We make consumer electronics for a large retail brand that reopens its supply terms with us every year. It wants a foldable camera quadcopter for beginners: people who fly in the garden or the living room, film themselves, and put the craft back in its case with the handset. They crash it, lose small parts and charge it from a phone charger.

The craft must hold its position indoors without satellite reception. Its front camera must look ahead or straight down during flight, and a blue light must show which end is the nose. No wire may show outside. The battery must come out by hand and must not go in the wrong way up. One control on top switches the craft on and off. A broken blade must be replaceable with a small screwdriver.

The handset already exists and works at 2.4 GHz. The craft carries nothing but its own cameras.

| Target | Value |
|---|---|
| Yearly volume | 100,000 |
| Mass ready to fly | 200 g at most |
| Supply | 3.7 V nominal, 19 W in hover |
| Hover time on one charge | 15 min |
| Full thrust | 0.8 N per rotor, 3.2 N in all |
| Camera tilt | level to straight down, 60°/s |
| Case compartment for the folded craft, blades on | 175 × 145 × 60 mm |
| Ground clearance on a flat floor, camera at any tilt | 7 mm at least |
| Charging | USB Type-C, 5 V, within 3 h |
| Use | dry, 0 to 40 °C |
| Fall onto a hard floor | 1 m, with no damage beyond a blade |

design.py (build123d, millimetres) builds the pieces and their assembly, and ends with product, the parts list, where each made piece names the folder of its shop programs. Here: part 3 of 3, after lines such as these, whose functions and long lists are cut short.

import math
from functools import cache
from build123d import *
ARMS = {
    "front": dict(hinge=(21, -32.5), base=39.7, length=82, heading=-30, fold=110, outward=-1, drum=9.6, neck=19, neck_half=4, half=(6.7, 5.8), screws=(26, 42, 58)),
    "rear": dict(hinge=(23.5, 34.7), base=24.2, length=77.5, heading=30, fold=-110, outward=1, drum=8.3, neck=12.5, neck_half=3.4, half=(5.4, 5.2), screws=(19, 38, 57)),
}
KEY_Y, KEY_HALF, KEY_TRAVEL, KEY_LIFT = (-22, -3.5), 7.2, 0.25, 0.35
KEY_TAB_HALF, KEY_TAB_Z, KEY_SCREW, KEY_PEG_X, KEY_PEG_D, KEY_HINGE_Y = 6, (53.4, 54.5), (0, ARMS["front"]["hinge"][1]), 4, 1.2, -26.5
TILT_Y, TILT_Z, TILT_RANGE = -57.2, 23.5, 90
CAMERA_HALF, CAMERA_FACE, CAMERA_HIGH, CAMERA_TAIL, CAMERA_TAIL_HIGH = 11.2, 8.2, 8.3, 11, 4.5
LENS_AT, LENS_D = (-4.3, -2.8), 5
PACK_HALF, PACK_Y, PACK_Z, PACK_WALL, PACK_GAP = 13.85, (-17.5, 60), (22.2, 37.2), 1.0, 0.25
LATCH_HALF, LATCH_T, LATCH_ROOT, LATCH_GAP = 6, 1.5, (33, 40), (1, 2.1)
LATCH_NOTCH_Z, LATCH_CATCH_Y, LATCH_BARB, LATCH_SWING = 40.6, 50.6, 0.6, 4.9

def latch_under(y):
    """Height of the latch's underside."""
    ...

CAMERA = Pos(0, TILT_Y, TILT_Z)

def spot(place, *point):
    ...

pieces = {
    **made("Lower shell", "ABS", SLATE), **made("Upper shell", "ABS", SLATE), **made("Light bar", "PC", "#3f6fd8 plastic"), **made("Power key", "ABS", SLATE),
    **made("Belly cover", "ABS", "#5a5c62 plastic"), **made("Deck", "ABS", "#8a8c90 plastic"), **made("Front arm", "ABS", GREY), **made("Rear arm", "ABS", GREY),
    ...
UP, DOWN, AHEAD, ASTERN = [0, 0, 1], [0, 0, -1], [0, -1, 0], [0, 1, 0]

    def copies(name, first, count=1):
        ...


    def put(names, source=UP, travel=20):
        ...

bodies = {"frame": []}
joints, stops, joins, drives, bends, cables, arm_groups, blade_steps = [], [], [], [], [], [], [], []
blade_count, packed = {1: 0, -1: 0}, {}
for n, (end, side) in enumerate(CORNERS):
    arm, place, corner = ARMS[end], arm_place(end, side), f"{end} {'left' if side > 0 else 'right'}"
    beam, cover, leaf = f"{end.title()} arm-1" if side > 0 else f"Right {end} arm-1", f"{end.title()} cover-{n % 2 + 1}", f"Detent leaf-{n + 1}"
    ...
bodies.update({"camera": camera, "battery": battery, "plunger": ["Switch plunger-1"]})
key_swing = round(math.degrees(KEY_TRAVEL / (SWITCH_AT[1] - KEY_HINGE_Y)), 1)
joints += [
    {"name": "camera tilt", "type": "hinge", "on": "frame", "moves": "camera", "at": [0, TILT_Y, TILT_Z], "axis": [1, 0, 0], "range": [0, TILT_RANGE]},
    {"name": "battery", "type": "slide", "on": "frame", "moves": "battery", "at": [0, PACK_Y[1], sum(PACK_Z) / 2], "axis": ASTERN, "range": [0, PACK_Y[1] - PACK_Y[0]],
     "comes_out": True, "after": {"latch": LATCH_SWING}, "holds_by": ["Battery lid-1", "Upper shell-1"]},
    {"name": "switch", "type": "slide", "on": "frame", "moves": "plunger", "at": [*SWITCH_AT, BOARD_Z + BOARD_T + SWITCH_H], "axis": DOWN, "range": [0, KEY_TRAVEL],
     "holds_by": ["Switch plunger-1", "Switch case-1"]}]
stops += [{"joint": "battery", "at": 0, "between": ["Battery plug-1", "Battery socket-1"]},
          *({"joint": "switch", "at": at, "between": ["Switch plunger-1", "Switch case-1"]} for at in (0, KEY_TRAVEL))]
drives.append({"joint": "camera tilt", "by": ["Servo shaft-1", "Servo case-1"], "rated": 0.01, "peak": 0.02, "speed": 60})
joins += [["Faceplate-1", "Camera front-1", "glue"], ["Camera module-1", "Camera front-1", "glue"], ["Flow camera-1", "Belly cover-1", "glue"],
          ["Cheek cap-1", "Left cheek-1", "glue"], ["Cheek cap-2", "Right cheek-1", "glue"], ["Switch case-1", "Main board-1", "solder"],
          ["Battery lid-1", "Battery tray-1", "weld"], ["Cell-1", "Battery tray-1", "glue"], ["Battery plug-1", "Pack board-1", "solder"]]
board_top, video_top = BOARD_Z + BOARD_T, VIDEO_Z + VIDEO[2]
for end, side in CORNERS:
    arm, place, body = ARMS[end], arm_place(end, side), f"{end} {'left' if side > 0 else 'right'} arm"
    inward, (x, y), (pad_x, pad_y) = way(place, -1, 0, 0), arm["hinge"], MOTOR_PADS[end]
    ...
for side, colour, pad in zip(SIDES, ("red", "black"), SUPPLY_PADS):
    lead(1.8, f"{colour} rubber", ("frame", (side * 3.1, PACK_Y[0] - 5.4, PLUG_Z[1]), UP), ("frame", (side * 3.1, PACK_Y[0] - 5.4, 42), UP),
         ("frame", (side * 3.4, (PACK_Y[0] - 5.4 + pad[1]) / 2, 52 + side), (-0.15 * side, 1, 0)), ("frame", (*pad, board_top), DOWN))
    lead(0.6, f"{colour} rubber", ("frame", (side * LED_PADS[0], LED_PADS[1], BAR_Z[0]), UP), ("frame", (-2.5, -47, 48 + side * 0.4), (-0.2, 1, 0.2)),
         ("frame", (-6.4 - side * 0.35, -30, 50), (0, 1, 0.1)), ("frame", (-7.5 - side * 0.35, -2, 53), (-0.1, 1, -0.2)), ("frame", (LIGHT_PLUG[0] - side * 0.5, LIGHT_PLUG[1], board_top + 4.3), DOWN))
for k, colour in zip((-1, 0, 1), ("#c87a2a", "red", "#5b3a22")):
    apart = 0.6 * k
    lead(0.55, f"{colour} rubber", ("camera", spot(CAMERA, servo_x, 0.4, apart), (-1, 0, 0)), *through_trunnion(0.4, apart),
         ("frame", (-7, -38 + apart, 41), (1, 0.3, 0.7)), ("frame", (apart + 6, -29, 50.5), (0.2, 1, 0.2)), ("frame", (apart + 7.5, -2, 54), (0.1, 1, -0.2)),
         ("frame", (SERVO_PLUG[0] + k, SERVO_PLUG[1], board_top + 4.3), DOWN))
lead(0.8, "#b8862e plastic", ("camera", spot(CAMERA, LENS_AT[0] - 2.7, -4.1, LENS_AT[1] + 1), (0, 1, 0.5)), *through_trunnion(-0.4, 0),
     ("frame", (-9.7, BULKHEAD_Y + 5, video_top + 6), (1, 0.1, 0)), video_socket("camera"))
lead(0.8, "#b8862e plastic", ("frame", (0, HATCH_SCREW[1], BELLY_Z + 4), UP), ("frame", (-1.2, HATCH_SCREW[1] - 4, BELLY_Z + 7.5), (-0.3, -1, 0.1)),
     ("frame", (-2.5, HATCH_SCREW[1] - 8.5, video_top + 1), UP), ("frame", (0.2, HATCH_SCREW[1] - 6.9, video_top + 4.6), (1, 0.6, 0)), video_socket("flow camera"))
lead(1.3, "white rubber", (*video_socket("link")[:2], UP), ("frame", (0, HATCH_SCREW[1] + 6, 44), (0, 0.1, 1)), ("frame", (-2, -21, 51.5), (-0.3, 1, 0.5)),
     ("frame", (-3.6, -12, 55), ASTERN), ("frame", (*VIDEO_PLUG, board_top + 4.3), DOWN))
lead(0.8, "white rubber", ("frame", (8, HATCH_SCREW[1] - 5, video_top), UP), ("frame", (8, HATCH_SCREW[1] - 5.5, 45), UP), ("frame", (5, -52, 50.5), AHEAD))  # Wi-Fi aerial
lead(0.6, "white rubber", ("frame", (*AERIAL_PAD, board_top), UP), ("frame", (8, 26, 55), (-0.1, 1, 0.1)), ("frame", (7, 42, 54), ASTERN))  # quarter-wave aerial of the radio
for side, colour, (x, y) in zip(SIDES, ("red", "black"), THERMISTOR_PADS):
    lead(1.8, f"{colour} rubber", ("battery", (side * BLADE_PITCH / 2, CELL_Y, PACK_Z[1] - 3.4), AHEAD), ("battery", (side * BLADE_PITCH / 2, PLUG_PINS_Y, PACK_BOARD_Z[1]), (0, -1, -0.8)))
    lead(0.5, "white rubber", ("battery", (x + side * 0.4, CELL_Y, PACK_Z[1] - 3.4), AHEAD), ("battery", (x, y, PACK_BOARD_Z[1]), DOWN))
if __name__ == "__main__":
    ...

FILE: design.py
    order = [
        put("Lower shell-1"), {"group": "belly", "steps": [put("Belly cover-1"), put("Flow camera-1")]}, put("@belly", DOWN), put(copies("Hatch screw", 1, 2), DOWN),
        put("Battery socket-1", travel=30), put("Video board-1", travel=30), put(copies("Video screw", 1, 2), travel=30),
        {"group": "camera", "steps": [put("Camera front-1"), put("Camera module-1", ASTERN), put(["Servo case-1", "Servo shaft-1"], ASTERN), put("Camera back-1", ASTERN),
                                      put(copies("Camera screw", 1, 2), ASTERN), put("Faceplate-1", AHEAD), put("Left cheek-1", [1, 0, 0]), put("Right cheek-1", [-1, 0, 0]),
                                      put("Servo screw-1", [1, 0, 0]), put("Cheek cap-1", [1, 0, 0]), put("Cheek cap-2", [-1, 0, 0])]},
        put("@camera", AHEAD, 30), put(copies("Cheek screw", 1, 2), AHEAD), put(copies("Detent leaf", 1, 4), travel=30),
        *(step for group in arm_groups for step in (group, put("@" + group["group"], travel=30))),
        put("Deck-1", travel=30), put(copies("Deck screw", 1, 2), travel=30),
        {"group": "main board", "steps": [put("Main board-1"), put(["Switch case-1", "Switch plunger-1"]), put(copies("Grommet", 1, 4)), put(copies("Eyelet", 1, 4))]}, put("@main board"), put(copies("Board screw", 1, 4)),
        put("LED board-1"), put("Light bar-1"),
        {"group": "roof", "steps": [put("Upper shell-1"), put("Power key-1", DOWN, 30), put("Key screw-1", DOWN, 30)]}, put("@roof", travel=40),
        put([*copies("Shell screw", 1, 4), *copies("Tail screw", 1, 2)], DOWN, 30), *blade_steps,
        {"group": "battery", "steps": [put("Battery tray-1"), put("Cell-1"), {"group": "pack board", "steps": [put("Pack board-1"), put("Battery plug-1", DOWN)]}, put("@pack board"), put("Battery lid-1")]},
        put("@battery", ASTERN, 80)]

    rotors = [f"{corner} rotor" for corner in packed]
    product = {
        "name": "Folding camera quadcopter", "yearly": 100000, "pieces": pieces, "bodies": bodies, "joins": joins, "joints": joints, "stops": stops, "bends": bends,
        "limbs": [{"name": "latch", "of": "Battery lid-1", "box": [[-LATCH_HALF - 0.2, LATCH_ROOT[1] + 0.3, PACK_Z[1] + 0.5], [LATCH_HALF + 0.2, PACK_Y[1] + 1, LATCH_NOTCH_Z + 2]],
                   "at": [0, LATCH_ROOT[1] + 0.3, latch_under(LATCH_ROOT[1]) + LATCH_T / 2], "axis": [-1, 0, 0], "range": [0, LATCH_SWING]},
                  {"name": "power key", "of": "Power key-1", "box": [[-KEY_HALF, KEY_HINGE_Y, board_top], [KEY_HALF, KEY_Y[1] + 2, 66]],
                   "at": [0, KEY_HINGE_Y, sum(KEY_TAB_Z) / 2], "axis": [-1, 0, 0], "range": [0, key_swing]}],
        "followers": [{"joint": "switch", "between": ["Switch plunger-1", "Power key-1"], "toward": -1}],
        "drives": drives, "tools": [{"on": "Camera front-1", "at": spot(CAMERA, LENS_AT[0], -CAMERA_FACE, LENS_AT[1]), "payload_kg": 0}], "balances": True,
        "cables": cables, "order": order,
        "show": [{"move": {**dict.fromkeys(rotors, 1080), "camera tilt": TILT_RANGE}, "seconds": 2, "steady": True},
                 {"move": {**dict.fromkeys(rotors, 1800), "camera tilt": 0}, "seconds": 1.2, "steady": True},
                 {"move": {name: value + 1800 * (name in rotors) for pose in packed.values() for name, value in pose.items()}, "seconds": 1},
                 {"move": {f"front {side} fold": abs(ARMS["front"]["fold"]) for side in ("left", "right")}, "seconds": 1},
                 {"move": {f"rear {side} fold": abs(ARMS["rear"]["fold"]) for side in ("left", "right")}, "seconds": 1}],
        "spec": {"grams": 150, "volts": 3.7, "watts": 19, "run_hours": 0.25,
                 "loads": [{"on": f"Motor cap-{n}", "newtons": 0.8, "way": UP} for n in (1, 2, 3, 4)]},  # full thrust, twice the weight in all
    }
